We make and sell radio-controlled toys, and assemble them on our own lines. We need a mini quadcopter with RGB lights for beginners from about eight years up, who fly it in living rooms and crash often. It should hold its height without help from the sticks. It should keep its blades off walls and furniture, and show at a glance which way it faces. Its coloured lights are the selling point: seven modes, seen from every side.

It flies with our present 2.4 GHz handset. Its battery is charged outside the craft on our present USB charger, which takes one 3.7 V cell with a BT2.0 plug (two poles, keyed, 2.0 mm pitch). Spare propellers and motors must go in without soldering. Use is dry and indoors, at 5 to 35 °C.

| Item | Target or limit |
|---|---|
| Volume | 200,000 a year |
| Size, standing | 130 x 130 x 50 mm at most |
| Flying mass | 50 g at most |
| Supply | 3.7 V, about 10 W in hover |
| Flight time | 0.12 h (7 minutes) in hover |
| Full thrust at 3.7 V | at least 1.5 times the flying weight |
| Blocked rotor | motors off within 0.5 s, no damage; EN 62115 |
| Battery change | by hand, no tool, 10 N at most |
| Drop | 1.5 m onto a hard floor, nothing cracked |
| Radio range | 25 m |
| Factory cost, with battery, without handset and charger | 8 US dollars at most |

---

**What seven minutes and a 1.5 m drop ask for**

Ten watts for 0.12 h is 1.2 Wh, or 324 mAh at 3.7 V. With the lights full on, 350 mAh would last only 6.5 minutes, so I take a 450 mAh lithium polymer cell, 38 x 20 x 8.8 mm. I begin with 38 g as a working weight. The finished pieces add up to 45.9 g with leads: body mouldings 15.7, motors 10, battery 11.7, board 3.7, rotors 1.8, the rest 3.0.

A drop from 1.5 m brings 0.0459 x 9.81 x 1.5 = 0.68 J to whichever corner lands first. Thrust must reach 69 g, a blocked rotor must be harmless, and the battery must stay in yet come out by hand.

**Four small rotors, driven directly**

Each 40 mm propeller is pressed onto the 1 mm shaft of a brushed coreless motor, 7 x 16 mm. At 34,000 rpm each lifts 18 g, 72 g in all. Thrust goes with speed squared, so at 27,200 rpm the four lift 72 x (27.2/34)² = 46 g, which is hover.

The 130 mm limit would allow 47 mm propellers. With the same blade shape, torque for a given lift grows with diameter, so hover current rises from 0.74 to 0.87 A and the winding's heat 1.4 times. Gears would cure that, but add a gear pair, a shaft and bearings at every corner. Brushless motors need six transistors each, 24 against 4. The cost limit speaks against both.

**Torque at each rotor**

The motor gives 0.76 mN m per ampere. All four axes are alike:

- Hover takes 0.74 A, or 0.56 mN m.
- Full throttle takes 1.1 A, or 0.84 mN m including the motor's own friction. The rating is 0.8, so full throttle is for climbs.
- A blocked motor would draw 3.7 / 0.88 = 4.2 A. The processor reads a shunt under each transistor, holds 1.9 A (1.4 mN m), and cuts all four motors after 0.2 s.

Four motors at that limit, with lights and logic, draw 8.0 A. The cell gives 25 x 0.45 = 11.25 A, and the BT2.0 pair carries 9 A. The bearings are the motor's own sleeves. Thrust passes through the can into a shoulder in the frame.

**Guards that also glow**

Closed rings keep the tips off walls: 54.4 mm outside, on a 60 mm pitch, with at least 1.7 mm beside the blade. The tips run below the rings' crowns. Each ring is a translucent channel that opens downward and holds a flexible strip of eight LEDs facing outward. A channel open at the top would put the joint where everyone looks. A flat cover snaps in from below.

Rings, spokes, motor pods and deck are one moulding, and the pods are the feet. Separate guards would add four pieces and their joints in the path of every crash.

**Polypropylene throughout the body**

Polycarbonate is tough and clear, but at the same sizes it turns 15.7 g of body mouldings into 20.9 g. The craft then weighs 51.1 g, over its limit, and thrust falls to 72 / 51.1 = 1.41 times the weight, under its own. Polypropylene passes light well enough through 0.7 mm walls, and bends where the snaps and the battery latch need it.

**A frame without slides**

At 200,000 a year, the frame, covers, canopy, battery bay and propellers are injection moulded. The frame's mould opens straight up and down:

- Each pod is split by a 1.3 mm slot, which lets it spring round the can. Four ribs stand 6.91 mm apart on a 7.0 mm can, and a barb catches its rear rim.
- The beads that hold the ring covers have backs sloping 40 degrees from the pull, so they strip off the core.
- Two hooks in each ring are formed through windows that the canopy hides.

The sprue lands in the middle of the deck and is drilled out, leaving a 4 mm hole.

**Battery underneath, out through the tail**

On top, the cell would need a hatch in the canopy, between the rotors. Below, it slides in from the rear under a keel in the deck, which separates it from the board and leaves 0.9 mm for swelling.

The latch is a tongue in the bay's floor, 13 x 1.4 mm and 15.9 mm long, with a 2.8 mm barb behind the cell. Bent down by 2.8 mm, its root strains about 2.2%, which polypropylene should bear repeatedly. Two wings are pinched and drawn down to release it. I estimate 3.5 N if the root gives and about 6 N if it is stiff. The wings then pass below the feet, so the craft must be held in the hand.

**A quiet place for the sensors**

Height hold needs a barometer and a motion sensor that rotor vibration does not swamp. The board is a star of 0.8 mm FR4 between the rings, on four silicone studs with 1.7 mm waists. At about 1.2 N/mm each under 3.7 g, it bounces at some 180 Hz. The rotors hover at 450 Hz, so about a fifth of their shake gets through. Bolted down, the board would take all of it. Foam shields the barometer from light and wash.

A quarter wave at 2.4 GHz is about 31 mm. Upright on the board it would end at 54 mm, above the height limit, so the aerial rises 15 mm and turns forward.

**The canopy**

An orange shell, 0.8 mm thick, covers board and plugs. A moulded eye marks the front. It looks forward and 22 degrees upward, so it takes the canopy's one slide.

**Leads, plugs and switch**

Each motor's leads run in the underside of its deep spoke and rise through an opening beside the ring, wide enough for the plugs. Motor and light leads end in keyed 1.25 mm plugs with slack, so nothing is soldered in service. The battery socket hangs on two 1.6 mm silicone leads. A fork on the bay squeezes the pair into 2.6 mm and keeps bending away from the solder. The slide switch carries only lights and logic, 0.42 A; one for 8 A would be larger and dearer.

**Order of assembly, and repairs**

1. Light strips, ring covers and motors go in from below.
2. The finished board buttons onto the deck, its battery socket passing through. Motors and lights are plugged in.
3. The canopy takes four screws from below, then the battery bay two.
4. The battery socket's leads go into their fork.
5. Propellers are pressed on, one dot to one dot and two to two. The battery comes last.

A propeller pulls off. For a motor, its propeller and the canopy come off, and for a front one the battery bay too, since its leads pass the bay's rim. Then the plug is drawn, and a small blade in the pod's slot frees the barb.

**Check against the brief**

- Volume: moulded and bought pieces suit it, but it isn't shown. Mould cavities and line time must be worked out for 200,000 craft, with 800,000 ring covers.
- Size: met, 114.4 x 114.4 x 44.6 mm against 130 x 130 x 50.
- Mass: met as drawn, 45.9 g against 50. Of the 4.1 g left, the transistor and fuses called for below may use only 2.1 g, or thrust falls under its limit.
- Supply and hover power: 3.7 V is met. The motors take 4 x 0.74 x 3.7 = 11.0 W, and lights and logic at their most bring it to 12.5 W: missed by a quarter with the lights full on, and by a tenth with them off. Is that acceptable to the buyer?
- Flight time: with the lights full on, hover takes 4 x 0.74 + 0.42 = 3.38 A, and 450 / 3,380 h is 8.0 minutes, but that empties the cell. The 0.12 h asked for use 0.41 Ah, or 90% of it, so the seven minutes are not sure until measured. A 350 mAh cell would save 2.6 g, but last only 350 / 3,220 h = 6.5 minutes. The craft may gain 2.1 g more before thrust is down to 1.5 times the weight; at that 48 g the flight would use 94% of the cell.
- Thrust: 72 / 45.9 = 1.57 at 3.7 V by calculation, which is too near the limit to call met until the 18 g from each rotor is measured. With the cell half used I expect about 1.3, so late climbs will be weak.
- Blocked rotor: 0.2 s at the current limit, by design; heat and EN 62115 to be tested.
- Battery change: 3.5 to 6 N estimated for the latch, to be tested. So is the pull that parts the BT2.0 plug, which also has to stay within 10 N.
- Drop, range, height hold, and use at 5 and 35 °C: to be tested.
- Blades off walls: met from the side. The rings are open above and below, so fingers can still reach in. Toys of this size commonly fly with open rings, and grilles fine enough to stop a finger would use up the little thrust in hand. Pack and manual therefore carry this warning: "Keep fingers, hair and eyes away from the propellers. Unplug the battery before you touch them, and after every flight." A spinning blade must still be tried on a dummy finger before release: if it would cut skin, the blades must become softer or blunter.
- Lights from every side: provided by four lit rings. The seven modes are left to the firmware; brightness to be tested.
- A clear front: the eye gives it from ahead, but is out of sight from behind. The firmware must therefore light the front rings in another colour than the rear ones, in every mode.
- Handset and charger: the BT2.0 plug is met; pairing to be tested.
- Spares without soldering: met.
- Cost: not costed; pieces, moulds and assembly must be added up against the 8 dollars before release. Brushed direct drive, one frame moulding without slides and the small switch serve it.

Two dangers remain. Switched off, the motor circuit stays on the cell, so the battery should be unplugged for storage. There is no fuse, only the cell's protection board. The slide switch must also cut the motors' supply, through a transistor, and each motor needs a fuse that opens at a blocked motor's 4.2 A, should its own transistor fail shorted. Both needs are missed, and the model that follows has neither part. The transistor must carry 4 x 1.9 = 7.6 A. The fuses must bear 1.9 A for 0.2 s, yet open at 4.2 A before the motor overheats. Their resistance has to be worked out too: 0.1 V lost at full throttle costs some 4% of the thrust, which is all the margin there is.

Next:

1. Make the motor circuit safe and try the blades on a dummy finger; both hold up release.
2. Measure thrust and flight time; this holds it up too.
3. Get the buyer's answer on hover power, and add up the cost; release waits for both as well.

design.py (build123d, millimetres) builds the pieces and their assembly, and ends with product, the parts list, where each made piece names the folder of its shop programs. Its other words: bodies: what moves as one, the first standing still; joins: how the copies of a body hold; joints: a tree, each at 0 in the pose drawn; holds_by: the pair that keeps a setting, or hand, or load; flexible: thin and springy; cables: drawn only; order: each copy with the way it comes from, and how far; show: about six seconds of the product at work; limbs: a latch, tab or flap that bends as part of its piece; yearly: how many are made in a year; spec: the ratings, loads, sizes and flows of such a product; drives: what moves each axis; balances: it walks, flies, swims or balances. Part 1 of 2:

FILE: design.py
"""Toy quadcopter: four brushed rotors in glowing ring guards under an orange canopy. The eye looks toward -y."""
import math
from functools import cache

from build123d import *


# Layout. Each corner has its own frame: the rotor's axis is z, and +x points along the deep spoke to the middle.
ROTOR_PITCH = 60
ROTOR_REACH = ROTOR_PITCH / math.sqrt(2)
ROTORS = ("front left", "front right", "rear right", "rear left")
CORNERS = [Rot(0, 0, turn) * Pos(-ROTOR_REACH, 0, 0) for turn in (135, 45, -45, -135)]
WALL, DRAFT = 0.7, 0.6
SLOPE = math.tan(math.radians(DRAFT))
UP = (Align.CENTER, Align.CENTER, Align.MIN)
DOWN = (Align.CENTER, Align.CENTER, Align.MAX)

# Ring guard: a channel that opens downward, with a rounded crown and a spreading flank
RING_Z, RING_TOP, DECK_T = 18.5, 25.3, 0.8
DECK_Z = RING_Z + DECK_T
DUCT_R, RING_R = 21.7, 27.2
FLANK_MID, FLANK_TOP = (26.5, 22), (24.5, 24.4)
CHANNEL_IN, CHANNEL_OUT, CHANNEL_TOP, CHANNEL_LEAN = DUCT_R + WALL, RING_R - WALL, RING_TOP - WALL, 0.02
SNAP_PLAY = 0.2  # behind each catch, so that it drops home within the moulding's tolerance
BEAD_R, BEAD_LAND, BEAD_RELEASE, BEAD_SPAN, BEAD_TURNS = 25.9, 0.1, 40, 24, (112.5, 157.5, 202.5, 247.5)  # between ribs, where the outer wall is free to spring
HOOK_W, HOOK_TURNS = 4, (31, -31)  # where the deck stiffens that wall
WIRE_WAY_R, WIRE_WAY_L, WIRE_WAY_W = 25.3, 5.7, 5.8  # passes the plugs
COVER_Z, COVER_BORE_R, COVER_R, COVER_LEAD_IN = 19.6, 22.9, 26.35, 0.25
BEAD_Z, HOOK_Z, STOP_Z = RING_Z + COVER_R - BEAD_R, COVER_Z - SNAP_PLAY / 4, COVER_Z + WALL + SNAP_PLAY / 2

# Light strip
STRIP_W, STRIP_T, STRIP_R, STRIP_Z, STRIP_GAP = 3.5, 0.25, 23.55, COVER_Z + WALL, 22
STRIP_RIB_TURNS, STRIP_LEAD_IN = (17, *range(45, 360, 45), 343), 0.8  # between the LEDs, and close to each end
LED_COUNT, LED_SIZE, LED_H = 8, 2, 0.85

# Motor: coreless 7 x 16
MOTOR_D, MOTOR_L, MOTOR_NOSE_D, MOTOR_CAP = 7, 16, 2.5, 0.4
SHAFT_D, SHAFT_L = 1, 5
MOTOR_Z = 19.6

# Pod and spokes; a spoke's edges are arcs through three points (r, z)
POD_R, POD_TOP, POD_WAIST_Z = 4.5, MOTOR_Z + 0.8, 8
POD_BORE, POD_SEAT_L, POD_RIB_SPAN, POD_HOLE = MOTOR_D - 0.09, 14, 5, 3  # ribs that grip the can
POD_RELIEF, POD_BARB, POD_BARB_Z = 0.1, 0.45, MOTOR_Z - MOTOR_L - SNAP_PLAY
POD_PAD_W, POD_PAD_R = 3.6, 4.9
POD_SLOT_W = 1.3  # the pod's groove and window are one open slot, so that the mould needs no slides
LEAD_NOTCH_W, LEAD_NOTCH_H, LEAD_SLOT_W = 2.6, 3.4, 1.9
LEAD_GRIPS = ((9.5, 12.5), (16, 14))  # (r, z) where the ribs that pinch the motor's leads begin
SLIM_T, DEEP_T, SLIM_TURNS = 1.25, 3.2, (120, -120)
FIN_ROUND = {SLIM_T: 0.35, DEEP_T: 0.6}
RIB_R, RIB_TOP = 5.8, 20
SLIM_TOP = ((7.3, 16.6), (14.5, 19.3), (22, 21))
SLIM_BOTTOM = ((4.9, POD_WAIST_Z), (12, 15), (22, 18.7))
DEEP_TOP = ((7.3, 18), (14.5, 20.2), (22, 21.4))
DEEP_BOTTOM = ((5.8, POD_WAIST_Z), (12, 13.4), (22.3, 16.8))
DOT_D, DOT_H, DOT_PITCH, DOT_SUNK = 1.2, 0.3, 2, 0.45  # one dot on propeller A and on its pod's spoke, two for B

# Deck between the rings, and its screws
WEB_NOSE, WEB_SIDE, WEB_END_R = 42.5, 40, 11.5
DECK_EDGE_R = RING_R - 0.4
DAMPER_REACH, BOSS_REACH, SPRUE_HOLE = 24.5, 33, 4
CROSS = ((1, 0), (0, 1), (-1, 0), (0, -1))
DAMPERS = [(DAMPER_REACH * x, DAMPER_REACH * y) for x, y in CROSS]
CANOPY_BOSSES = [(BOSS_REACH * x, BOSS_REACH * y) for x, y in CROSS]
SCREW_D, SCREW_L, SCREW_HEAD_D, SCREW_HEAD_H = 1.4, 5, 2.7, 1.16
PILOT_D, PILOT_DEPTHS, CLEAR_D, BOSS_D = 1.1, (4.7, 5.7, 4.7, 5.7), 1.8, 3

# Flight board on its dampers
BOARD_Z, BOARD_T, BOARD_REACH, BOARD_BAY_R, BOARD_NOTCH_R, BOARD_TIP_R = 22.3, 0.8, 27.2, 27, 2.8, 2
BOARD_TOP = BOARD_Z + BOARD_T
DAMPER_D, DAMPER_WAIST, DAMPER_FLANGE, DAMPER_HEAD_D, DAMPER_HEAD_H = 3.6, 1.7, 0.55, 3.2, 1.2
DAMPER_HOLE, DAMPER_SQUEEZE, DAMPER_LEAD_IN = 2.2, 0.05, 0.25
PEG_AT, PEG_D, PEG_GAP = (32.8, 0.2), 1.4, 0.6  # stops the board when a plug is pushed in
FOAM_AT, FOAM_SIZE, FOAM_T, FOAM_CORNER = (0, -17), 6, 3, 0.8
AERIAL_AT, AERIAL_D, AERIAL_RISE, AERIAL_RUN, AERIAL_BEND, AERIAL_HOLE = (0, 10.6), 0.7, 15, 16, 4, 0.5

# Plugs and sockets. Motors and lights: 1.25 mm pitch (PicoBlade 53047 and 51021); battery: 2.0 mm pitch (BT2.0)
SMALL_PLUG = dict(pitch=1.25, ends=1.5, depth=3.2, offset=0.45, height=4.2, nose=3, mated=5.7, pin=0.3, pin_l=2.3, hole=0.5)
POWER_PLUG = dict(pitch=2, ends=2, depth=3.6, offset=0, height=8, nose=3.8, mated=16)
PLUG_SKIN, PLUG_GRIP = 0.45, 0.03
SOCKET_X, MOTOR_SOCKET_Y, LIGHT_SOCKET_Y = 32.4, -3.3, 3.3
MOTOR_SOCKETS = [c * Pos(SOCKET_X, MOTOR_SOCKET_Y, BOARD_TOP) * Rot(0, 0, 90) for c in CORNERS]
LIGHT_SOCKETS = [c * Pos(SOCKET_X, LIGHT_SOCKET_Y, BOARD_TOP) * Rot(0, 0, 90) for c in CORNERS]
PIGTAIL_X, PIGTAIL_PITCH, PIGTAIL_HOLE, PIGTAIL_Z = -18.3, 2.2, 1.1, 14.8  # the battery socket hangs on two leads beside the bay, out of the rotors' wash
POWER_SOCKET = Pos(-21.5, -7, 5) * Rot(-90, 0, 0)

# Slide switch under the board
SWITCH_X, SWITCH_L, SWITCH_W, SWITCH_H, SWITCH_PITCH, SWITCH_HOLE = 16.2, 8.5, 3.7, 3.5, 2.5, 0.9
LEVER_L, LEVER_W, LEVER_OUT, SWITCH_TRAVEL, SWITCH_PLAY = 2, 1.5, 5, 2, 0.35
SWITCH = Pos(SWITCH_X, 0, BOARD_Z) * Rot(0, 0, 90) * Rot(180, 0, 0)

# Battery bay
BAY_HALF, BAY_FRONT, BAY_Z, BAY_CORNER, BAY_EDGE = 11.4, -20, 4.5, 1.8, 1.3
FLOOR_T, FLOOR_END_Y, FLOOR_RAMP, BAY_REAR, FLARE_Y, FLARE = 1.4, 8, 2, 8.5, 0, 1.2  # the sides flare, and end where fingers take the battery
BAY_FLOOR = BAY_Z + FLOOR_T
EAR_X, EAR_Y, EAR_Z, EAR_T, EAR_W = 14.3, 6.2, 15.9, 1, 4
BAY_BOSSES, BAY_BOSS_TOP = [(-EAR_X, -EAR_Y), (EAR_X, EAR_Y)], EAR_Z + SCREW_L + 0.2
LUG_X, LUG_YS, LUG_D, LUG_H = BAY_HALF - 1.6, (-5.3, FLARE_Y), 1.4, 1.6
BAY_NOTCH_W, BAY_NOTCH_Z = 4.8, 16.6
FORK_GAP, FORK_T, FORK_W, FORK_Z = 2.6, 0.9, 2.4, 12.2  # pinches the battery socket's leads

# Battery, with a tenth of its thickness free to swell, and the keel of the deck that roofs it
CELL_W, CELL_L, CELL_T, CELL_EDGE, CELL_GUARD_L, CELL_SLEEVE = 20, 38, 8.8, 1.8, 4.5, 0.2
CELL_FRONT = BAY_FRONT + WALL + 0.4
CELL_REAR = CELL_FRONT + CELL_L
KEEL_Z, KEEL_W, KEEL_FRONT, KEEL_EDGE = BAY_FLOOR + 1.1 * CELL_T, 8.6, -15, 1.2
KEEL_RAMP_Y, KEEL_RAMP_R = 14.5, 9

# Battery latch: a tongue in the bay's floor, with a barb behind the battery and a wing to each side of its path
LATCH_W, LATCH_ROOT_Y, LATCH_PLAY, SLIT_W = 13, 3.5, 0.3, 1.2
ROOT_RIB_T, ROOT_RIB_H, ROOT_LAND, FLOOR_RECESS = 1.2, 1.8, 4, 0.6
LATCH_Y = CELL_REAR + LATCH_PLAY
LATCH_BARB, LATCH_CREST, LATCH_RAMP, LATCH_WALL, CREST_ROUNDS = 2.8, 1.6, 7.5, 1.1, (0.5, 3)
LATCH_END_Y = LATCH_Y + LATCH_CREST + LATCH_RAMP
WING_X, WING_L, WING_DROP, WING_LEAN, WING_T = 10.6, 6, 3.8, 35, 1.2

# Canopy: (distance from the middle, height) down each rib of the loft, by its angle from the nose
CANOPY_T, CEILING_Z = 0.8, 43.5  # the ceiling is a flat for the ejector
CANOPY_RIBS = {
    0: ((1.5, 44.6), (8, 44.6), (15.4, 44.2), (19.4, 40.3), (21.8, 33.8), (24.5, 29), (30, 26.5), (37, 25.1), (41.6, 22.8), (43.7, 18.5), (44.2, 12)),
    22: ((1.5, 44.6), (7.8, 44.4), (14.9, 43.1), (18.1, 39.1), (19.3, 33), (20.5, 27.2), (26, 24.4), (35, 22.6), (42.7, 20.4), (46.8, 16.8), (48, 12)),
    45: ((1.5, 44.6), (7.2, 44.1), (13, 41.8), (15.6, 37.2), (16.5, 31.2), (17.6, 25.5), (22.5, 22.3), (33, 20), (44, 17.5), (50, 15), (52, 12)),
    90: ((1.5, 44.6), (6.8, 43.7), (12.1, 41), (15.5, 36.2), (17.7, 30.6), (22, 27.2), (28.5, 25.7), (35, 24.4), (39.3, 22), (41.2, 18), (41.7, 12)),
    135: ((1.5, 44.6), (6.7, 43.5), (12, 40.5), (15.5, 36), (17, 30.6), (17.8, 25.5), (22.5, 22.3), (33, 20), (44, 17.5), (50, 15), (52, 12)),
    180: ((1.5, 44.6), (7.2, 43.5), (13, 40.6), (17.4, 36), (20.2, 30.8), (24, 27.6), (30, 26.3), (37, 25.1), (41.6, 22.8), (43.7, 18.5), (44.2, 12)),
}
SKIRT_R, SKIRT_LEAN = 24.7, 0.02  # the canopy's edge beside each ring's crown
EYE_Y, EYE_Z, EYE_TILT, EYE_D, EYE_FLARE, EYE_BALL_H, EYE_REACH = -17.8, 37.4, 22, 10.2, 25, 1.6, 3.8

# Propeller: blade sections as (radius, chord, blade angle, thickness)
BLADE = ((2.6, 4, 32, 1.1), (6, 6, 27, 1), (10, 7.2, 22, 0.9), (14, 7.3, 17, 0.85), (17, 6.6, 14, 0.85), (19, 5, 12, 0.85), (20, 2.6, 11, 0.8))
BLADE_CAMBER, BLADE_Z = 0.04, 2.5
BLADE_EDGE = 0.6  # blunt enough to fill
HUB_R, HUB_Z, HUB_H, HUB_CONE_H = 3.5, POD_TOP + 0.7, 4.8, 2.7
HUB_BORE, HUB_GRIP, HUB_BOSS_R, HUB_WALL = SHAFT_D + 0.1, SHAFT_D - 0.08, 1.35, 1
HUB_BORE_L = MOTOR_Z + SHAFT_L - HUB_Z  # the shaft bottoms, which keeps the hub off the pod
BLADE_TURN = 2

# Leads
MOTOR_LEAD_D, LIGHT_LEAD_D, POWER_LEAD_D = 0.8, 0.5, 1.6  # over the insulation: 28 AWG, 32 AWG, and 22 AWG in silicone
POWER_LEAD_PITCH, POWER_LEAD_LOOP = 1.8, 5.2  # the battery's leads lie so far apart, and each loop stands so far out
MOTOR_LEAD_PITCH, RISER_X, LEAD_SLACK = 2.8, 28.4, 4.2  # the slack lets a plug be pulled, and the board float


def profile(outline, plane=Plane.XZ):
    """A sketch of lines and arcs: a pair of points in the outline is an arc through the first to the second."""
    with BuildSketch(plane) as sketch:
        with BuildLine():
            last = outline[0]
            for step in (*outline[1:], outline[0]):
                if isinstance(step[0], tuple):
                    ThreePointArc(last, *step)
                    last = step[1]
                elif step != last:
                    Line(last, step)
                    last = step
        make_face()
    return sketch.sketch


def revolved(outline, turn=360):
    """What an outline of (r, z) sweeps about z."""
    section = profile(outline)
    with BuildPart() as solid:
        revolve(section, Axis.Z, turn)
    return solid.part


def fin(outline, thickness, z, slope=SLOPE):
    """An upright plate of that outline in XZ, so thick at height z, which thins upward by its draft."""
    low, high = thickness / 2 + slope * (z + 1), thickness / 2 - slope * (RING_TOP + 1 - z)
    side, wedge = profile(outline), profile([(-low, -1), (low, -1), (high, RING_TOP + 1), (-high, RING_TOP + 1)], Plane.YZ)
    with BuildPart() as plate:
        extrude(side, thickness, both=True)
        extrude(wedge, ROTOR_PITCH, both=True, mode=Mode.INTERSECT)
    return plate.part


def cap(r, z, height):
    """The arc of a ball's cap, from its rim at (r, z) to the axis."""
    ball = (r * r + height * height) / (2 * height)
    return (r / 2, z + height - ball + math.sqrt(ball * ball - r * r / 4)), (0, z + height)


def dot():
    """A raised dot, about the point of the face that it stands on."""
    return revolved([(0, -DOT_SUNK), (DOT_D / 2 + 0.05, -DOT_SUNK), (DOT_D / 2 - 0.2, DOT_H), (0, DOT_H)])


def pin_places(kind, poles):
    return [((k - (poles - 1) / 2) * kind["pitch"], 0) for k in range(poles)]


# Frame

def channel_wall(z):
    """The radius of the channel's inner wall."""
    return CHANNEL_IN + CHANNEL_LEAN * (z - RING_Z)


@cache
def ring_channel():
    """The room for the light strip, which springs outward against nine ribs. The ring cover stops on those ribs, behind two hooks and four beads.
    The beads' backs slope, so that they strip off the core."""
    shoulder, high, edge, land = CHANNEL_TOP - 0.6, CHANNEL_TOP + 0.2, STRIP_Z + STRIP_W + SNAP_PLAY, BEAD_Z + BEAD_LAND
    room = revolved([(CHANNEL_IN, RING_Z), (CHANNEL_OUT, RING_Z), (CHANNEL_OUT - 0.02, 20), ((25.75, 21.9), (23.9, 24)),
                     ((23.25, CHANNEL_TOP), (channel_wall(shoulder), shoulder))])
    bead = revolved([(RING_R, RING_Z), (COVER_R, RING_Z), (BEAD_R, BEAD_Z), (BEAD_R, land), (RING_R, land + (RING_R - BEAD_R) / math.tan(math.radians(BEAD_RELEASE)))], BEAD_SPAN)
    hook = fin([(RING_R, RING_Z), (COVER_R, RING_Z), (BEAD_R + 0.01, BEAD_Z), (BEAD_R, HOOK_Z), (RING_R, HOOK_Z)], HOOK_W, HOOK_Z, -SLOPE)
    rib = fin([(STRIP_R + STRIP_LEAD_IN, STOP_Z), (RING_R, STOP_Z), (RING_R, high), (DUCT_R, high), (DUCT_R, edge), (STRIP_R, edge),
               (STRIP_R + SLOPE * STRIP_W, STOP_Z + STRIP_LEAD_IN)], WALL, STOP_Z, -SLOPE)
    key = fin([(DUCT_R, STOP_Z), (STRIP_R - 0.1, STOP_Z), (STRIP_R - 0.05, high), (DUCT_R, high)], WALL, STOP_Z, -SLOPE)  # stands before each end of the strip
    with BuildPart() as channel:
        add(room)
        with Locations(*[Rot(0, 0, turn - BEAD_SPAN / 2) for turn in BEAD_TURNS]):
            add(bead, mode=Mode.SUBTRACT)
        with Locations(*[Rot(0, 0, turn) for turn in HOOK_TURNS]):
            add(hook, mode=Mode.SUBTRACT)
        with Locations(*[Rot(0, 0, turn) for turn in STRIP_RIB_TURNS]):
            add(rib, mode=Mode.SUBTRACT)
        with Locations(*[Rot(0, 0, side * (STRIP_GAP / 2 - 1.5)) for side in (1, -1)]):
            add(key, mode=Mode.SUBTRACT)
    return channel.part


@cache
def hook_windows():
    """Over each hook the ring's flank is open, under the canopy, so that the hook is no undercut."""
    window = fin([(BEAD_R, HOOK_Z), (RING_R + 0.5, HOOK_Z), (RING_R + 0.5, RING_TOP), (BEAD_R - 0.2, RING_TOP)], HOOK_W, HOOK_Z, -SLOPE)
    return [Rot(0, 0, turn) * window for turn in HOOK_TURNS]


@cache
def pod_bore():
    """The motor's seat: a lead-in, four straight grip ribs, a shoulder that takes the thrust, and a barb that snaps in under the can's rear rim."""
    r, low, top, tip = POD_BORE / 2, MOTOR_Z - POD_SEAT_L, MOTOR_D / 2 + POD_RELIEF, MOTOR_D / 2 - POD_BARB
    mouth = top + SLOPE * MOTOR_Z
    room = revolved([(0, 0), (mouth + 0.1, 0), (mouth, 0.3), (top, MOTOR_Z), (POD_HOLE / 2, MOTOR_Z), (POD_HOLE / 2, POD_TOP), (0, POD_TOP)])
    rib = revolved([(POD_R, low - 1), (mouth, low - 1), (r, low), (r, MOTOR_Z), (POD_R, MOTOR_Z)], POD_RIB_SPAN)
    barb = fin([(-POD_R, 0.6), (-mouth, 0.6), (-tip - 0.01, POD_BARB_Z - 0.5), (-tip, POD_BARB_Z), (-POD_R, POD_BARB_Z)], POD_SLOT_W, POD_BARB_Z, -SLOPE)
    with BuildPart() as bore:
        add(room)
        with PolarLocations(0, 4, 45 - POD_RIB_SPAN / 2):
            add(rib, mode=Mode.SUBTRACT)
        add(barb, mode=Mode.SUBTRACT)
    return bore.part


@cache
def pod_slot():
    """Splits the pod from the barb upward, so that it springs round the can; a small blade in it pries the barb back when a motor is changed."""
    tip = MOTOR_D / 2 - POD_BARB
    return fin([(-tip, POD_BARB_Z), (-RIB_R, POD_BARB_Z), (-RIB_R - 0.2, POD_TOP + 1), (0.2 - tip, POD_TOP + 1)], POD_SLOT_W, POD_BARB_Z, -SLOPE)


@cache
def lead_slot():
    """The channel in the deep spoke's underside in which the motor's leads run, wedged between two pairs of ribs."""
    roof, low = [(r, z - WALL) for r, z in DEEP_TOP], POD_WAIST_Z - 1
    crest = [(POD_R + 0.02, RIB_TOP - WALL - 0.1), (RIB_R - WALL, RIB_TOP - WALL - 0.4), (RIB_R - WALL + 0.4, roof[0][1] + 0.3)]
    room = fin([(POD_R + 0.01, low), *crest, roof[0], (roof[1], (DUCT_R - 0.1, roof[2][1])),
                (DUCT_R - 0.05, RING_Z), (CHANNEL_IN, RING_Z), (CHANNEL_IN, low)], LEAD_SLOT_W, POD_WAIST_Z)
    with BuildPart() as slot:
        add(room)
        with Locations(*[(r, side * (LEAD_SLOT_W / 2 + 0.4), z) for r, z in LEAD_GRIPS for side in (1, -1)]):
            Cone(0.5, 0.85, 7, align=UP, mode=Mode.SUBTRACT)
    return slot.part


@cache
def wire_way():
    """The opening under the canopy through which a corner's leads rise to the board."""
    with BuildPart() as way:
        with BuildSketch(Plane.XY.offset(RING_Z)):
            with Locations((WIRE_WAY_R + WIRE_WAY_L / 2, 0)):
                RectangleRounded(WIRE_WAY_L, WIRE_WAY_W, 0.8)
        extrude(amount=RING_TOP - RING_Z, taper=-DRAFT)
    return way.part


def pod_fin(outline, thickness):
    """A rib or spoke that stands out from the pod, its back rounded."""
    blank = fin(outline, thickness, POD_WAIST_Z)
    with BuildPart() as plate:
        add(blank)
        back = plate.faces().filter_by(lambda f: f.normal_at().Z > 0 and abs(f.normal_at().Y) < 0.5).filter_by_position(Axis.X, POD_R - 0.45, DUCT_R - 1)
        fillet(back.edges().filter_by(lambda e: abs(e.center().Y) > 0.2), FIN_ROUND[thickness])
    return plate.part


def spoke(top, bottom, thickness, head):
    """An arched spoke; head is its outline from the inner end of its upper edge to the pod."""
    return pod_fin([(POD_R - 0.6, POD_WAIST_Z), bottom[0], bottom[1:], (bottom[2][0] - 0.05, RING_Z + 0.5), top[2], (top[1], top[0]), *head], thickness)


@cache
def guard():
    """One corner of the frame: ring, pod and three spokes."""
    brim = RING_TOP - 1.3
    ring = revolved([(DUCT_R, RING_Z), (RING_R - 0.3, RING_Z), ((RING_R - 0.08, RING_Z + 0.35), (RING_R, DECK_Z)), (FLANK_MID, FLANK_TOP), ((23.9, RING_TOP - 0.22), (23.1, RING_TOP)),
                     ((22.2, RING_TOP - 0.37), (channel_wall(brim) - WALL, brim))])
    neck, toe = POD_R - SLOPE * (POD_TOP - POD_WAIST_Z), POD_R - SLOPE * POD_WAIST_Z
    pod = revolved([(0, 0), (toe - 0.1, 0), (toe, 0.3), (POD_R, POD_WAIST_Z), (neck, POD_TOP - 1.2), ((neck - 0.35, POD_TOP - 0.35), (neck - 1.2, POD_TOP)), (0, POD_TOP)])
    pad = fin([(-3.3, POD_WAIST_Z), (-POD_PAD_R, POD_WAIST_Z), (-POD_PAD_R + 0.15, MOTOR_Z - 1), ((-POD_PAD_R + 0.45, MOTOR_Z - 0.2), (-3.3, MOTOR_Z + 0.3))], POD_PAD_W, POD_WAIST_Z)
    notch = fin([(2, -0.5), (RIB_R, -0.5), (RIB_R, LEAD_NOTCH_H), (2, LEAD_NOTCH_H)], LEAD_NOTCH_W, 0)
    dip, root = DEEP_TOP[0][1], POD_R - 0.8
    crest = [((RIB_R - 0.35, RIB_TOP - 0.5), (RIB_R - 1.3, RIB_TOP)), (root, RIB_TOP)]
    slim = spoke(SLIM_TOP, SLIM_BOTTOM, SLIM_T, [(root, SLIM_TOP[0][1] - 1)])
    deep = spoke(DEEP_TOP, DEEP_BOTTOM, DEEP_T, [((RIB_R + 0.35, dip + 0.2), (RIB_R, dip + 0.7)), *crest])
    rib = pod_fin([(root + 0.2, POD_WAIST_Z), (RIB_R + 0.12, POD_WAIST_Z), (RIB_R, RIB_TOP - 1.4), *crest], SLIM_T)
    hollows = [ring_channel(), *hook_windows(), pod_bore(), lead_slot(), pod_slot(), notch]
    with BuildPart() as corner:
        add([ring, pod, pad, deep])
        with Locations(*[Rot(0, 0, turn) for turn in SLIM_TURNS]):
            add(slim)
        with PolarLocations(0, 2, 90):
            add(rib)
        for hollow in hollows:
            add(hollow, mode=Mode.SUBTRACT)
    return corner.part


def keel(wall=0.0):
    """A trough in the deck. Its smooth underside roofs the battery and curves up at the rear to lead it in; with a wall, the room inside it."""
    radius, axis_z, top = KEEL_RAMP_R - wall, KEEL_Z + KEEL_RAMP_R, DECK_Z + wall - 0.2
    sweep_angle = math.acos((axis_z - top) / radius)
    ramp = [(KEEL_RAMP_Y + radius * math.sin(a), axis_z - radius * math.cos(a)) for a in (0, sweep_angle / 2, sweep_angle)]
    blank = fin([(KEEL_FRONT + wall + 0.1, KEEL_Z + wall), ramp[0], ramp[1:], (KEEL_FRONT + wall, top)], KEEL_W - 2 * wall, RING_Z, -SLOPE)
    with BuildPart() as trough:
        with Locations(Rot(0, 0, 90)):
            add(blank)
        fillet([e for e in trough.edges() if e.center().Z < top - 0.1 and abs(e.center().X) > 1], KEEL_EDGE - wall)
    return trough.part


@cache
def make_frame():
    corner, way, roof, trough, mark = guard(), wire_way(), keel(), keel(WALL), dot()
    back = Edge.make_three_point_arc(*[(r, 0, z) for r, z in DEEP_TOP])
    with BuildPart() as frame:
        with BuildSketch(Plane.XY.offset(RING_Z)):  # deck
            Rectangle(2 * WEB_SIDE + WEB_END_R, 2 * WEB_END_R - 2)
            Rectangle(2 * WEB_END_R - 2, 2 * WEB_NOSE + WEB_END_R)
            Circle(ROTOR_PITCH / 2)
            with GridLocations(ROTOR_PITCH, ROTOR_PITCH, 2, 2):
                Circle(DECK_EDGE_R, mode=Mode.SUBTRACT)
            with Locations(*[(x * (WEB_SIDE + WEB_END_R), y * (WEB_NOSE + WEB_END_R)) for x, y in CROSS]):
                Circle(WEB_END_R, mode=Mode.SUBTRACT)
            with Locations(*CANOPY_BOSSES):
                Circle(CLEAR_D / 2, mode=Mode.SUBTRACT)
            with Locations((SWITCH_X, 0)):  # window that backs the switch against a hard push
                Rectangle(SWITCH_W + 2 * SWITCH_PLAY, SWITCH_L + 2 * SWITCH_PLAY, mode=Mode.SUBTRACT)
            with Locations((PIGTAIL_X, 0)):  # window that passes the battery socket
                RectangleRounded(POWER_PLUG["depth"] + 0.8, plug_length(POWER_PLUG, 2) + 0.8, 0.5, mode=Mode.SUBTRACT)
        extrude(amount=DECK_T)
        with Locations(*[(x, y, DECK_Z) for x, y in DAMPERS]):
            CounterSinkHole(DAMPER_HOLE / 2, DAMPER_HOLE / 2 + DAMPER_LEAD_IN, DECK_T, 90)
        add(roof)
        add(trough, mode=Mode.SUBTRACT)
        with Locations((0, 0, DECK_Z)):  # where the sprue is drilled out
            Hole(SPRUE_HOLE / 2)
        with BuildSketch(Plane.XY.offset(DECK_Z)):  # bosses for the battery bay, joined to the rings
            with Locations(*[(x, y + math.copysign(BOSS_D / 2, y)) for x, y in BAY_BOSSES]):
                SlotOverall(2 * BOSS_D, BOSS_D, rotation=90)
            with GridLocations(ROTOR_PITCH, ROTOR_PITCH, 2, 2):
                Circle(DECK_EDGE_R, mode=Mode.SUBTRACT)
        extrude(amount=BAY_BOSS_TOP - DECK_Z)
        with Locations(*[(x, y, RING_Z) for x, y in BAY_BOSSES]):
            Cone(BOSS_D / 2 - 0.03, BOSS_D / 2, RING_Z - EAR_Z - EAR_T, align=DOWN)
        with Locations(*[Pos(x, y, EAR_Z + EAR_T) * Rot(180, 0, 0) for x, y in BAY_BOSSES]):
            CounterSinkHole(PILOT_D / 2, SCREW_D / 2 + 0.05, BAY_BOSS_TOP - EAR_Z - EAR_T, 90)
        with Locations(*CORNERS):
            add(corner)
            add(way, mode=Mode.SUBTRACT)
            with Locations((*PEG_AT, DECK_Z)):
                Cone(PEG_D / 2, PEG_D / 2 - 0.15, BOARD_Z - PEG_GAP - DECK_Z, align=UP)
        with Locations(*[c * Pos(back.position_at(DOT_PITCH * (n + 1), PositionMode.LENGTH)) for k, c in enumerate(CORNERS) for n in range(1 + k % 2)]):
            add(mark)
        with Locations(*[(side * LUG_X, y, RING_Z) for side in (1, -1) for y in LUG_YS]):  # locate the bay, and back its walls against a hand's grip
            Cone(LUG_D / 2 - 0.2, LUG_D / 2, LUG_H, align=DOWN)
    return frame.part


def make_ring_cover():
    """Closes the ring's channel from below, and keeps the light strip in its seat. Its rim is tucked behind the hooks, and snaps over the beads."""
    with BuildPart() as cover:
        with BuildSketch():
            Circle(COVER_R)
            Circle(COVER_BORE_R, mode=Mode.SUBTRACT)
        extrude(amount=WALL)
        chamfer(cover.edges().group_by(Axis.Z)[-1], COVER_LEAD_IN)
    return cover.part


# Canopy

def contour(points, angles):
    """A closed, symmetric curve through points that begin at the tail, where it runs across the craft."""
    across = Vector(-math.radians(points[0].Y), 0, 0)
    return Wire([Edge.make_spline([*points, points[0]], [across, across], parameters=angles, scale=False)])


@cache
def hump(wall=0.0):
    """The canopy's skin before the rings are cut from it; with a wall, the room inside it."""
    if wall:
        skin, steps = hump().faces().sort_by(SortBy.AREA)[-1], 36
        rows = [[skin.position_at(u / steps, v / steps) - skin.normal_at(u / steps, v / steps) * wall for u in range(steps)] for v in range(steps + 1)]
        for k in (0, -1):
            rows[k] = [Vector(p.X, p.Y, min(q.Z for q in rows[k])) for p in rows[k]]
        return Solid.make_loft([contour(row, [360 * u / steps for u in range(steps + 1)]) for row in rows])
    angles, last = sorted({*CANOPY_RIBS, *(-angle for angle in CANOPY_RIBS)}), len(CANOPY_RIBS[0]) - 1
    ribs = [Edge.make_spline([Vector(r, 0, z).rotate(Axis.Z, angle - 90) for r, z in CANOPY_RIBS[abs(angle)]], parameters=list(range(last + 1))) for angle in angles[:-1]]
    return Solid.make_loft([contour([Vector(rib.geom_adaptor().Value(step / 2)) for rib in ribs], [angle + 180 for angle in angles]) for step in range(2 * last + 1)])


@cache
def ring_seat():
    """A ring's flank, on which the canopy's edge lies."""
    return revolved([(0, 10), (RING_R, 10), (RING_R, DECK_Z), (FLANK_MID, FLANK_TOP), (0, FLANK_TOP[1])])


def skirt(wall=0.0):
    """What stays open over a ring; the canopy's skirt stands round it, and so much further out is the skirt's inside."""
    r, z = SKIRT_R + wall, FLANK_TOP[1]
    return revolved([(0, 10), (r - SKIRT_LEAN * (z - 10), 10), (r + SKIRT_LEAN * (50 - z), 50), (0, 50)])


EYE_PLANE = Plane((0, EYE_Y, EYE_Z), x_dir=(1, 0, 0), z_dir=Vector(0, -1, 0).rotate(Axis.X, -EYE_TILT))


@cache
def eye_socket():
    """The flared socket, with the eyeball standing on its floor."""
    r, mouth = EYE_D / 2, EYE_D / 2 + EYE_REACH * math.tan(math.radians(EYE_FLARE))
    return EYE_PLANE.location * revolved([(0, EYE_REACH), (mouth, EYE_REACH), (r, 0), (r - 0.3, 0), cap(r - 0.3, 0, EYE_BALL_H)])


@cache
def canopy_room():
    """The canopy's inside, with the back of the eye and four screw bosses left standing."""
    room, inner, r = hump(CANOPY_T), skirt(CANOPY_T), EYE_D / 2 + 2
    back = profile([(-r - 0.3, EYE_Z + 12), (-r, EYE_Z), ((0, EYE_Z - r + 0.9), (r, EYE_Z)), (r + 0.3, EYE_Z + 12)])
    with BuildPart() as eye:
        extrude(back, ROTOR_PITCH / 2, dir=(0, -1, 0))
        split(bisect_by=EYE_PLANE.offset(-CANOPY_T))
    with BuildPart() as inside:
        add(room)
        split(bisect_by=Plane.XY.offset(CEILING_Z), keep=Keep.BOTTOM)
        add(eye.part, mode=Mode.SUBTRACT)
        with Locations(*CORNERS):
            add(inner, mode=Mode.SUBTRACT)
        with Locations(*[(x, y, DECK_Z) for x, y in CANOPY_BOSSES]):
            Cone(BOSS_D / 2, BOSS_D / 2 + 0.15, 8, align=UP, mode=Mode.SUBTRACT)
            Cone(SCREW_D / 2 + 0.05, PILOT_D / 2, 0.2, align=UP)
        for (x, y), depth in zip(CANOPY_BOSSES, PILOT_DEPTHS):
            with Locations((x, y, DECK_Z)):
                Cylinder(PILOT_D / 2, depth, align=UP)
    return inside.part


@cache
def canopy_skin():
    whole, outer = hump(), skirt()
    with BuildPart() as skin:
        add(whole)
        with Locations(*CORNERS):
            add(outer, mode=Mode.SUBTRACT)
    return skin.part


@cache
def make_canopy():
    skin, room, seat, socket = canopy_skin(), canopy_room(), ring_seat(), eye_socket()
    with BuildPart() as canopy:
        add(skin)
        split(bisect_by=Plane.XY.offset(DECK_Z))
        with Locations(*CORNERS):
            add(seat, mode=Mode.SUBTRACT)
        add(room, mode=Mode.SUBTRACT)
        add(socket, mode=Mode.SUBTRACT)
    return canopy.part


# Propellers

def blade_line(row, hand, side):
    """Points from the leading to the trailing edge on a blade section's upper (1) or lower (-1) face, or on its mean line (0)."""
    r, chord, angle, thickness = row
    c, s = math.cos(math.radians(angle)), math.sin(math.radians(angle))
    points = []
    for f, fullness in ((0, 0), (0.15, 0.8), (0.35, 1), (0.6, 0.85), (0.8, 0.55), (1, 0)):
        along, camber = chord * (0.5 - f), 4 * BLADE_CAMBER * chord * f * (1 - f)
        half = (BLADE_EDGE + (thickness / c - BLADE_EDGE) * fullness) / 2
        points.append(Vector(r, hand * (along * c - camber * s), BLADE_Z + along * s + camber * c + side * half))
    return points


def blade_curve(points):
    return Edge.make_spline(points, parameters=list(range(len(points))))


def hub_room():
    """The bore, whose three flats the shaft crushes without stretching the boss, and the ring that is cored out round that boss."""
    inner, roof = HUB_R - HUB_WALL, HUB_H - 0.5
    ring = revolved([(HUB_BOSS_R, 0), (inner + 0.03, 0), (inner - 0.04, roof), (HUB_BOSS_R + 0.08, roof + 0.7)])
    with BuildPart() as bore:
        with BuildSketch():
            Circle(HUB_BORE / 2)
            RegularPolygon(HUB_GRIP / 2, 3, major_radius=False, mode=Mode.INTERSECT)
        extrude(amount=HUB_BORE_L)
        Cone(HUB_BORE / 2 + 0.15, HUB_GRIP / 2 - 0.05, 0.35, align=UP)
    return [bore.part, ring]


def propeller(hand):
    """hand is 1 for a propeller that lifts when it turns anticlockwise, seen from above, and -1 for clockwise."""
    sections = []
    for row in BLADE:
        upper, lower = blade_line(row, hand, 1), blade_line(row, hand, -1)
        sections.append(Face(Wire([blade_curve(upper), Edge.make_line(upper[-1], lower[-1]), blade_curve(lower[::-1]), Edge.make_line(lower[0], upper[0])])))
    tip, hollows = HUB_H + HUB_CONE_H, hub_room()
    hub = profile([(0, 0), (HUB_R - 0.05, 0), (HUB_R, BLADE_Z), (HUB_R - 0.04, HUB_H - 0.4), ((HUB_R - 0.15, HUB_H), (HUB_R - 0.45, HUB_H + 0.35)), (0.6, tip - 0.22), cap(0.6, tip - 0.22, 0.22)])
    root, out, mark = blade_line(BLADE[1], hand, 1)[2], blade_line(BLADE[2], hand, 1)[2], dot()
    with BuildPart() as blade:
        loft(sections)
        with Locations(*[root + (out - root).normalized() * DOT_PITCH * n for n in range(2 if hand > 0 else 1)]):
            add(mark)
    with BuildPart() as prop:
        revolve(hub, Axis.Z)
        with PolarLocations(0, 2):
            add(blade.part)
        add(hollows, mode=Mode.SUBTRACT)
    return prop.part


def make_propeller_a():
    return propeller(-1)


def make_propeller_b():
    return propeller(1)


# Battery bay and what lies in it

def tub(wall=0.0):
    """The bay's outside, drawn on past its open rear; with a wall, the room inside it."""
    half, depth = BAY_HALF - wall, RING_Z - (BAY_FLOOR if wall else BAY_Z)
    side = [(half, BAY_FRONT + wall), (half, FLARE_Y), (half + FLARE, BAY_REAR + 0.5), (half + FLARE, CELL_L + 15)]
    with BuildPart() as solid:
        with BuildSketch(Plane.XY.offset(RING_Z)) as plan:
            Polygon(*side, *[(-x, y) for x, y in side[::-1]], align=None)
            fillet(plan.vertices(), BAY_CORNER - wall)
        extrude(amount=-depth, taper=DRAFT)
        fillet(solid.faces().sort_by(Axis.Z)[0].edges(), BAY_EDGE - wall)
    return solid.part


def bay_notches():
    """The front motors' leads pass the bay's rim here."""
    inner, outer = BAY_HALF - 2 * WALL, BAY_HALF + 1
    notch = fin([(inner, BAY_NOTCH_Z), (outer, BAY_NOTCH_Z), (outer, RING_Z), (inner, RING_Z)], BAY_NOTCH_W, BAY_NOTCH_Z, -SLOPE)
    return [Pos(0, -BAY_HALF) * Rot(0, 0, turn) * notch for turn in (0, 180)]


def barb_core():
    """Hollows the latch's barb from below."""
    fall = (BAY_FLOOR + LATCH_BARB - BAY_Z - WALL) / LATCH_RAMP
    front, top = LATCH_Y + FLOOR_T, BAY_FLOOR + LATCH_BARB - LATCH_WALL * math.hypot(1, fall)
    outline = [(front, BAY_Z), (LATCH_Y + LATCH_CREST + (top - BAY_Z) / fall, BAY_Z), (LATCH_Y + LATCH_CREST, top), (front + 0.05, top)]
    return Rot(0, 0, 90) * fin(outline, LATCH_W - 2 * LATCH_WALL, BAY_Z)


def wing_section():
    """Half of the bar across the latch's end, from the middle out: its upper edge, then its lower edge."""
    lean = math.radians(WING_LEAN)
    toe = (WING_X + WING_DROP * math.tan(lean), BAY_FLOOR - WING_DROP)
    heel = (toe[0] - WING_T * math.cos(lean), toe[1] - WING_T * math.sin(lean))
    return [(WING_X, BAY_FLOOR), toe, heel, (heel[0] - (BAY_Z - heel[1]) * math.tan(lean), BAY_Z)]


def latch():
    """The tongue with its barb, whose rounded crest the battery slides over, and the wings, which are pinched and drawn down with about 3.5 N."""
    crest, half, core = BAY_FLOOR + LATCH_BARB, wing_section(), barb_core()
    blank = fin([(LATCH_Y, BAY_Z), (LATCH_END_Y, BAY_Z), (LATCH_END_Y, BAY_Z + WALL), (LATCH_Y + LATCH_CREST, crest), (LATCH_Y + 0.05, crest)], LATCH_W, BAY_Z)
    bar = profile([*half, *[(-x, z) for x, z in half[::-1]]], Plane.XZ.offset(-LATCH_Y))
    with BuildPart() as barb:
        with Locations(Rot(0, 0, 90)):
            add(blank)
        for end, radius in zip((0, -1), CREST_ROUNDS):
            fillet(barb.edges().filter_by(Axis.X).group_by(Axis.Z)[-1].sort_by(Axis.Y)[end], radius)
    with BuildPart() as tongue:
        extrude(bar, WING_L, dir=(0, 1, 0))
        fillet(tongue.edges().filter_by(Axis.Y), 0.4)
        with Locations((0, LATCH_ROOT_Y, BAY_Z)):
            Box(LATCH_W, LATCH_Y - LATCH_ROOT_Y, FLOOR_T, align=(Align.CENTER, Align.MIN, Align.MIN))
        add(barb.part)
        add(core, mode=Mode.SUBTRACT)
    return tongue.part


@cache
def make_battery_bay():
    """The battery slides in from the rear, between the latch's ramp and the keel's.
    To take it out, pinch the latch's wings and draw them down: with the nose up it slides out between the fingers, and its last 10 mm stand free to be gripped."""
    outside, room, notches, tongue = tub(), tub(WALL), bay_notches(), latch()
    far, knee = CELL_L + 20, BAY_FLOOR + 1
    mouth = profile([(FLOOR_END_Y, 0), (far, 0), (far, RING_Z + 1), (BAY_REAR, RING_Z + 1), (BAY_REAR, EAR_Z), (FLOOR_END_Y, knee)], Plane.YZ)
    lead_in = profile([(FLOOR_END_Y - FLOOR_RAMP, BAY_FLOOR), (FLOOR_END_Y, BAY_Z + WALL), (FLOOR_END_Y, BAY_FLOOR)], Plane.YZ)
    gap = FORK_GAP / 2
    tine = fin([(gap, EAR_Z), (gap + SLOPE * (EAR_Z - FORK_Z), FORK_Z + 0.5), (gap + 0.3, FORK_Z), (gap + FORK_T - 0.05, FORK_Z), (gap + FORK_T, EAR_Z)], FORK_W, EAR_Z, -SLOPE)
    span = BAY_HALF - BAY_EDGE - 0.4
    root_rib = fin([(-span, BAY_Z), (1.5 - span, BAY_Z - ROOT_RIB_H), (span - 1.5, BAY_Z - ROOT_RIB_H), (span, BAY_Z)], ROOT_RIB_T, BAY_Z, -SLOPE)
    with BuildPart() as bay:
        add(outside)
        with Locations((0, LATCH_ROOT_Y - ROOT_RIB_T)):  # keeps the floor from bending with the latch
            add(root_rib)
        with BuildSketch(Plane.XY.offset(BAY_Z)):  # ahead of the latch's root the floor is thinner
            with Locations((0, LATCH_ROOT_Y - ROOT_LAND)):
                RectangleRounded(2 * span, LATCH_ROOT_Y - ROOT_LAND - BAY_FRONT - BAY_EDGE - 0.4, BAY_CORNER, align=(Align.CENTER, Align.MAX))
        extrude(amount=FLOOR_RECESS, taper=45, mode=Mode.SUBTRACT)
        extrude(mouth, ROTOR_PITCH / 2, both=True, mode=Mode.SUBTRACT)
        with BuildSketch(Plane.XY.offset(EAR_Z)):  # screw ears, one of which carries the fork
            with Locations(*[(x - math.copysign(EAR_W / 2, x), y) for x, y in BAY_BOSSES]):
                SlotOverall(2 * EAR_W, EAR_W)
            with Locations((PIGTAIL_X + 1, -EAR_Y)):
                RectangleRounded(2 * (gap + FORK_T + 1.2), FORK_W + 0.6, 0.3)
            with Locations(*BAY_BOSSES):
                Circle(CLEAR_D / 2, mode=Mode.SUBTRACT)
        extrude(amount=EAR_T)
        with Locations((PIGTAIL_X, -EAR_Y)), PolarLocations(0, 2):
            add(tine)
        add(room, mode=Mode.SUBTRACT)
        add(notches, mode=Mode.SUBTRACT)
        extrude(lead_in, CELL_W / 2 - 0.3, both=True, mode=Mode.SUBTRACT)
        with BuildSketch(Plane.XY.offset(BAY_Z)):  # slits that free the latch
            with Locations(*[(side * (LATCH_W + SLIT_W) / 2, LATCH_ROOT_Y + CELL_W / 2) for side in (1, -1)]):
                SlotOverall(CELL_W, SLIT_W, rotation=90)
        extrude(amount=FLOOR_T, mode=Mode.SUBTRACT)
        add(tongue)
    return bay.part


def make_battery():
    """The cell in its shrink sleeve, which reaches over the protection board."""
    guard_board = make_battery_protection()
    with BuildPart() as cell:
        with Locations((0, CELL_FRONT + CELL_L / 2, 0)):
            Box(CELL_W, CELL_L, CELL_T, align=UP)
        fillet(cell.edges().filter_by(Axis.Y), CELL_EDGE)
        fillet(cell.faces().sort_by(Axis.Y)[0].edges(), 0.7)
        add(guard_board, mode=Mode.SUBTRACT)
    return cell.part


def make_battery_protection():
    """The protection board, taped to the cell's end."""
    with BuildPart() as guard_board:
        with Locations((0, CELL_REAR - CELL_GUARD_L / 2, CELL_SLEEVE)):
            Box(CELL_W - 2 * CELL_SLEEVE, CELL_GUARD_L, CELL_T - 2 * CELL_SLEEVE, align=UP)
        fillet(guard_board.edges().filter_by(Axis.Y), CELL_EDGE - CELL_SLEEVE)
    return guard_board.part


# Flight board and what sits on it

def board_outline():
    """A four-pointed star that fills the room between the rings, notched where the leads rise."""
    with BuildSketch() as outline:
        Circle(BOARD_REACH)
        with GridLocations(ROTOR_PITCH, ROTOR_PITCH, 2, 2):
            Circle(BOARD_BAY_R, mode=Mode.SUBTRACT)
        fillet(outline.vertices(), BOARD_TIP_R)
        with Locations(*[Pos((c * Pos(BOARD_BAY_R, 0.6)).position) for c in CORNERS]):
            Circle(BOARD_NOTCH_R, mode=Mode.SUBTRACT)
    return outline.sketch


def lead_holes():
    """(x, y, diameter) of the holes for the pins of sockets and switch, the battery socket's leads and the aerial."""
    rows = [(place, pin_places(SMALL_PLUG, poles), SMALL_PLUG["hole"]) for places, poles in ((MOTOR_SOCKETS, 2), (LIGHT_SOCKETS, 3)) for place in places]
    rows += [(Pos(PIGTAIL_X, 0), pin_places(dict(pitch=PIGTAIL_PITCH), 2), PIGTAIL_HOLE), (SWITCH, pin_places(dict(pitch=SWITCH_PITCH), 3), SWITCH_HOLE), (Location(), [AERIAL_AT], AERIAL_HOLE)]
    return [(*tuple((place * Pos(*pin)).position)[:2], d) for place, pins, d in rows for pin in pins]


def make_flight_board():
    outline = board_outline()
    with BuildPart() as board:
        extrude(outline, BOARD_T)
        for x, y, d in [(x, y, DAMPER_HOLE) for x, y in DAMPERS] + lead_holes():
            with Locations((x, y, BOARD_T)):
                Hole(d / 2)
    return board.part


def make_damper():
    """A stud of 30 Shore A that buttons into deck and board, either way up. Its slim waist keeps the rotors' vibration from the motion sensor:
    on four of them the board bounces at under 200 Hz, and the rotors hover at 450."""
    half, neck, head = (BOARD_Z - DECK_Z) / 2, DAMPER_HOLE / 2 + DAMPER_SQUEEZE, DAMPER_HEAD_D / 2
    waist, flange, under, over = DAMPER_WAIST / 2, half - DAMPER_FLANGE, half + DAMPER_SQUEEZE, half + BOARD_T - DAMPER_SQUEEZE
    side = [(waist, flange - 0.2), (waist + 0.2, flange), (DAMPER_D / 2, flange), (DAMPER_D / 2, under), (neck, under), (neck, over),
            (head, over), (head, over + 0.4), (waist - 0.2, over + DAMPER_HEAD_H), (0, over + DAMPER_HEAD_H)]
    section = profile([*side, *[(r, -z) for r, z in side[::-1]]])
    with BuildPart() as damper:
        revolve(section, Axis.Z)
    return damper.part


def make_sensor_foam():
    """Keeps light and propeller wash from the barometer."""
    with BuildPart() as foam:
        with BuildSketch():
            RectangleRounded(FOAM_SIZE, FOAM_SIZE, FOAM_CORNER)
        extrude(amount=FOAM_T)
    return foam.part


def make_aerial():
    """A quarter wave of insulated wire, its bared end in the board."""
    with BuildPart() as aerial:
        with BuildLine(Plane.XZ):
            FilletPolyline((0, 0), (0, AERIAL_RISE), (-AERIAL_RUN, AERIAL_RISE), radius=AERIAL_BEND)
        with BuildSketch():
            Circle(AERIAL_D / 2)
        sweep()
        Cylinder(AERIAL_HOLE / 2 - 0.05, BOARD_T + 0.4, align=DOWN)
    return aerial.part


def plug_length(kind, poles):
    return (poles - 1) * kind["pitch"] + 2 * kind["ends"]


def plug_nose(kind, poles, grip=0.0):
    """The part of a plug that goes into its socket, with the rib that keys it."""
    with BuildPart() as nose:
        with Locations((0, kind["offset"], kind["height"])):
            Box(plug_length(kind, poles) - 2 * PLUG_SKIN + grip, kind["depth"] - 2 * PLUG_SKIN + grip, kind["nose"], align=DOWN)
        chamfer(nose.faces().sort_by(Axis.Z)[0].edges(), 0.3)
        with Locations((0, kind["offset"] - kind["depth"] / 4, kind["height"])):
            Box(1, kind["depth"] / 2, kind["nose"] - 0.8, align=DOWN)
    return nose.part


def socket(kind, poles):
    nose = plug_nose(kind, poles)
    with BuildPart() as body:
        with Locations((0, kind["offset"])):
            Box(plug_length(kind, poles), kind["depth"], kind["height"], align=UP)
        add(nose, mode=Mode.SUBTRACT)
        if "pin" in kind:
            with Locations(*pin_places(kind, poles)):
                Box(kind["pin"], kind["pin"], kind["pin_l"], align=DOWN)
    return body.part


def plug(kind, poles):
    nose = plug_nose(kind, poles, PLUG_GRIP)
    with BuildPart() as body:
        add(nose)
        with Locations((0, kind["offset"], kind["height"])):
            Box(plug_length(kind, poles), kind["depth"], kind["mated"] - kind["height"], align=UP)
    return body.part


def make_motor_socket():
    return socket(SMALL_PLUG, 2)


def make_motor_plug():
    return plug(SMALL_PLUG, 2)


def make_light_socket():
    return socket(SMALL_PLUG, 3)


def make_light_plug():
    return plug(SMALL_PLUG, 3)


def make_battery_socket():
    return socket(POWER_PLUG, 2)


def make_battery_plug():
    return plug(POWER_PLUG, 2)


def make_power_switch():
    with BuildPart() as body:
        Box(SWITCH_L - 0.4, SWITCH_W - 0.4, SWITCH_H, align=UP)
        with Locations((0, 0, SWITCH_H)):
            Box(SWITCH_L, SWITCH_W, SWITCH_H - 0.8, align=DOWN)  # steel frame
            Box(LEVER_L + SWITCH_TRAVEL, LEVER_W + 0.2, 1, align=DOWN, mode=Mode.SUBTRACT)
        with Locations(*pin_places(dict(pitch=SWITCH_PITCH), 3)):
            Box(0.6, 0.4, 3.2, align=DOWN)
    return body.part


def make_switch_lever():
    with BuildPart() as lever:
        with Locations((-SWITCH_TRAVEL / 2, 0, SWITCH_H - 0.95)):
            Box(LEVER_L, LEVER_W, LEVER_OUT + 0.95, align=UP)
    return lever.part


# Motors, lights and screws

def make_motor():
    with BuildPart() as can:
        Cylinder(MOTOR_D / 2, MOTOR_L, align=DOWN)
        fillet(can.edges().group_by(Axis.Z)[-1], 0.4)
        Cylinder(MOTOR_NOSE_D / 2, 0.5, align=UP)  # front bearing
        with Locations((0, 0, -MOTOR_L)):
            Cylinder(MOTOR_D / 2 - 0.5, MOTOR_CAP, align=UP, mode=Mode.SUBTRACT)  # the brush cap lies inside the rolled rim
        with Locations((0, 0, 0.5)):
            Hole(SHAFT_D / 2 + 0.03, MOTOR_L - 1.5)
    return can.part


def make_motor_shaft():
    with BuildPart() as shaft:
        with Locations((0, 0, SHAFT_L)):
            Cylinder(SHAFT_D / 2, SHAFT_L + MOTOR_L - 3, align=DOWN)
        chamfer(shaft.edges().group_by(Axis.Z)[-1], 0.1)
    return shaft.part


def make_light_strip():
    """A flat flexible strip, as it lies curled against the channel's ribs with its LEDs shining outward."""
    low, high = STRIP_Z, STRIP_Z + STRIP_W
    band = revolved([(STRIP_R - STRIP_T, low), (STRIP_R, low), (STRIP_R, high), (STRIP_R - STRIP_T, high)], 360 - STRIP_GAP)
    with BuildPart() as strip:
        with Locations(Rot(0, 0, STRIP_GAP / 2)):
            add(band)
        with Locations((0, 0, (low + high) / 2)):
            with PolarLocations(STRIP_R + (LED_H - 0.1) / 2, LED_COUNT, 180 / LED_COUNT):
                Box(LED_H + 0.1, LED_SIZE, LED_SIZE)
    return strip.part


def make_body_screw():
    """A thread-forming screw with a pan head."""
    r, head = SCREW_D / 2, SCREW_HEAD_D / 2
    section = profile([(0, -SCREW_L), (0.15, -SCREW_L), (r, 1.1 - SCREW_L), (r, 0), (head, 0), (head, 0.65), ((head - 0.12, 0.97), (head - 0.4, SCREW_HEAD_H)), (0, SCREW_HEAD_H)])
    with BuildPart() as body:
        revolve(section, Axis.Z)
        with Locations(Pos(0, 0, SCREW_HEAD_H), Pos(0, 0, SCREW_HEAD_H) * Rot(0, 0, 90)):
            Box(1.4, 0.35, 0.6, align=DOWN, mode=Mode.SUBTRACT)  # cross recess
    return body.part

# Leads

def lead(d, colour, corners, place=Location()):
    """A lead that runs from corner to corner, bent at a little over three diameters."""
    radius, points = 3.15 * d, [Vector(p) for p in corners]
    stations = [(points[0], (points[1] - points[0]).normalized())]
    for before, corner, after in zip(points, points[1:], points[2:]):
        come, go = (corner - before).normalized(), (after - corner).normalized()
        half = math.radians(come.get_angle(go)) / 2
        stations += [(corner - come * radius * math.tan(half), come), (corner + (go - come).normalized() * radius * (1 / math.cos(half) - 1), (come + go).normalized()), (corner + go * radius * math.tan(half), go)]
    stations.append((points[-1], (points[-1] - points[-2]).normalized()))
    stations = [now for now, last in zip(stations, [None, *stations]) if not last or (now[0] - last[0]).length > 0.25 or now is stations[-1]]
    turn = Rotation(*place.orientation)
    return {"d": d, "finish": f"{colour} plastic", "through": [["frame", list((place * Pos(p)).position), list((turn * Pos(way)).position)] for p, way in stations]}


def motor_lead(k, pole):
    side, low, level = 2 * pole - 1, MOTOR_Z - MOTOR_L - 2.2, RING_Z - 0.8
    y, pin, top = side * MOTOR_LEAD_D / 2, MOTOR_SOCKET_Y + side * SMALL_PLUG["pitch"] / 2, BOARD_TOP + SMALL_PLUG["mated"]
    out, arch, up = side * MOTOR_LEAD_PITCH / 2, top + LEAD_SLACK + 0.9 * pole, POD_R + 0.55
    return lead(MOTOR_LEAD_D, (("blue", "red"), ("black", "white"))[k % 2][pole], [
        (0, out, MOTOR_Z - MOTOR_L + MOTOR_CAP), (0, out, low), (up, y, low), (up, y, 14.5), (DUCT_R - 3, y, level), (RISER_X, y, level), (RISER_X, y, arch), (SOCKET_X, pin, arch), (SOCKET_X, pin, top)], CORNERS[k])


def light_lead(k, pole):
    z, y, pin, top = STRIP_Z + 1.75 - 0.6 * pole, 1.15 + 0.55 * pole, LIGHT_SOCKET_Y + (pole - 1) * SMALL_PLUG["pitch"], BOARD_TOP + SMALL_PLUG["mated"]
    pad = Vector(STRIP_R + LIGHT_LEAD_D / 2, 0, z).rotate(Axis.Z, STRIP_GAP / 2 + 2.5)
    return lead(LIGHT_LEAD_D, ("red", "green", "black")[pole], [pad, (STRIP_R + 0.8, y, z), (RISER_X, y, z), (RISER_X, y, top + LEAD_SLACK), (SOCKET_X, pin, top + LEAD_SLACK), (SOCKET_X, pin, top)], CORNERS[k])


def pigtail_lead(pole):
    """From the board down through the deck, forward through the fork, and round to the battery socket."""
    side, end = 0.5 - pole, (POWER_SOCKET * Pos((0.5 - pole) * POWER_PLUG["pitch"], 0)).position
    pad, fork, front = PIGTAIL_X + side * PIGTAIL_PITCH, PIGTAIL_X + side * FORK_GAP / 2, end.Y - POWER_LEAD_LOOP
    return lead(POWER_LEAD_D, ("red", "black")[pole], [(pad, 0, BOARD_Z), (fork, 0, PIGTAIL_Z), (fork, front, PIGTAIL_Z), (end.X, front, end.Z), end])


def battery_lead(pole):
    """It loops round the bay's mouth, so that plug and socket can be drawn out into the open and parted."""
    end = (POWER_SOCKET * Pos((0.5 - pole) * POWER_PLUG["pitch"], 0, POWER_PLUG["mated"])).position
    out, back, level = 2.2 - CELL_W / 2 + POWER_LEAD_PITCH * pole, CELL_REAR + POWER_LEAD_LOOP + POWER_LEAD_PITCH * pole, BAY_FLOOR + CELL_T / 2 + 1
    return lead(POWER_LEAD_D, ("red", "black")[pole], [(out, CELL_REAR, level), (out, back, level), (end.X, back, end.Z), end])


AXES = [Pos(c.position) for c in CORNERS]

if __name__ == "__main__":
    cover, strip, motor, shaft, damper = make_ring_cover(), make_light_strip(), make_motor(), make_motor_shaft(), make_damper()
    propeller_a, propeller_b, body_screw = make_propeller_a(), make_propeller_b(), make_body_screw()
    motor_socket, motor_plug, light_socket, light_plug = make_motor_socket(), make_motor_plug(), make_light_socket(), make_light_plug()
    assembly = Compound(children=[
        Location() * make_frame(),  # Frame-1
        Location() * make_canopy(),  # Canopy-1
        Location() * make_battery_bay(),  # Battery bay-1
        *[c * Pos(0, 0, COVER_Z) * cover for c in CORNERS],  # Ring cover
        *[c * strip for c in CORNERS],  # LED strip
        *[c * Pos(0, 0, MOTOR_Z) * motor for c in CORNERS[0::2]],  # Motor A
        *[c * Pos(0, 0, MOTOR_Z) * motor for c in CORNERS[1::2]],  # Motor B
        *[c * Pos(0, 0, MOTOR_Z) * shaft for c in CORNERS[0::2]],  # Motor shaft A
        *[c * Pos(0, 0, MOTOR_Z) * shaft for c in CORNERS[1::2]],  # Motor shaft B
        *[a * Pos(0, 0, HUB_Z) * Rot(0, 0, BLADE_TURN) * propeller_a for a in AXES[0::2]],  # Propeller A
        *[a * Pos(0, 0, HUB_Z) * Rot(0, 0, BLADE_TURN) * propeller_b for a in AXES[1::2]],  # Propeller B
        Pos(0, 0, BOARD_Z) * make_flight_board(),  # Flight board-1
        *[Pos(x, y, (DECK_Z + BOARD_Z) / 2) * damper for x, y in DAMPERS],  # Damper
        *[Pos(x, y, RING_Z) * Rot(180, 0, 0) * body_screw for x, y in CANOPY_BOSSES],  # Canopy screw
        *[Pos(x, y, EAR_Z) * Rot(180, 0, 0) * body_screw for x, y in BAY_BOSSES],  # Bay screw
        *[place * motor_socket for place in MOTOR_SOCKETS],  # Motor socket
        *[place * motor_plug for place in MOTOR_SOCKETS],  # Motor plug
        *[place * light_socket for place in LIGHT_SOCKETS],  # Light socket
        *[place * light_plug for place in LIGHT_SOCKETS],  # Light plug
        POWER_SOCKET * make_battery_socket(),  # Battery socket-1
        POWER_SOCKET * make_battery_plug(),  # Battery plug-1
        SWITCH * make_power_switch(),  # Power switch-1
        SWITCH * make_switch_lever(),  # Switch lever-1
        Pos(*AERIAL_AT, BOARD_TOP) * Rot(0, 0, 90) * make_aerial(),  # Aerial-1
        Pos(*FOAM_AT, BOARD_TOP) * make_sensor_foam(),  # Sensor foam-1
        Pos(0, 0, BAY_FLOOR) * make_battery(),  # Battery-1
        Pos(0, 0, BAY_FLOOR) * make_battery_protection(),  # Battery protection-1
    ])


def four(name):
    return [f"{name}-{k}" for k in (1, 2, 3, 4)]
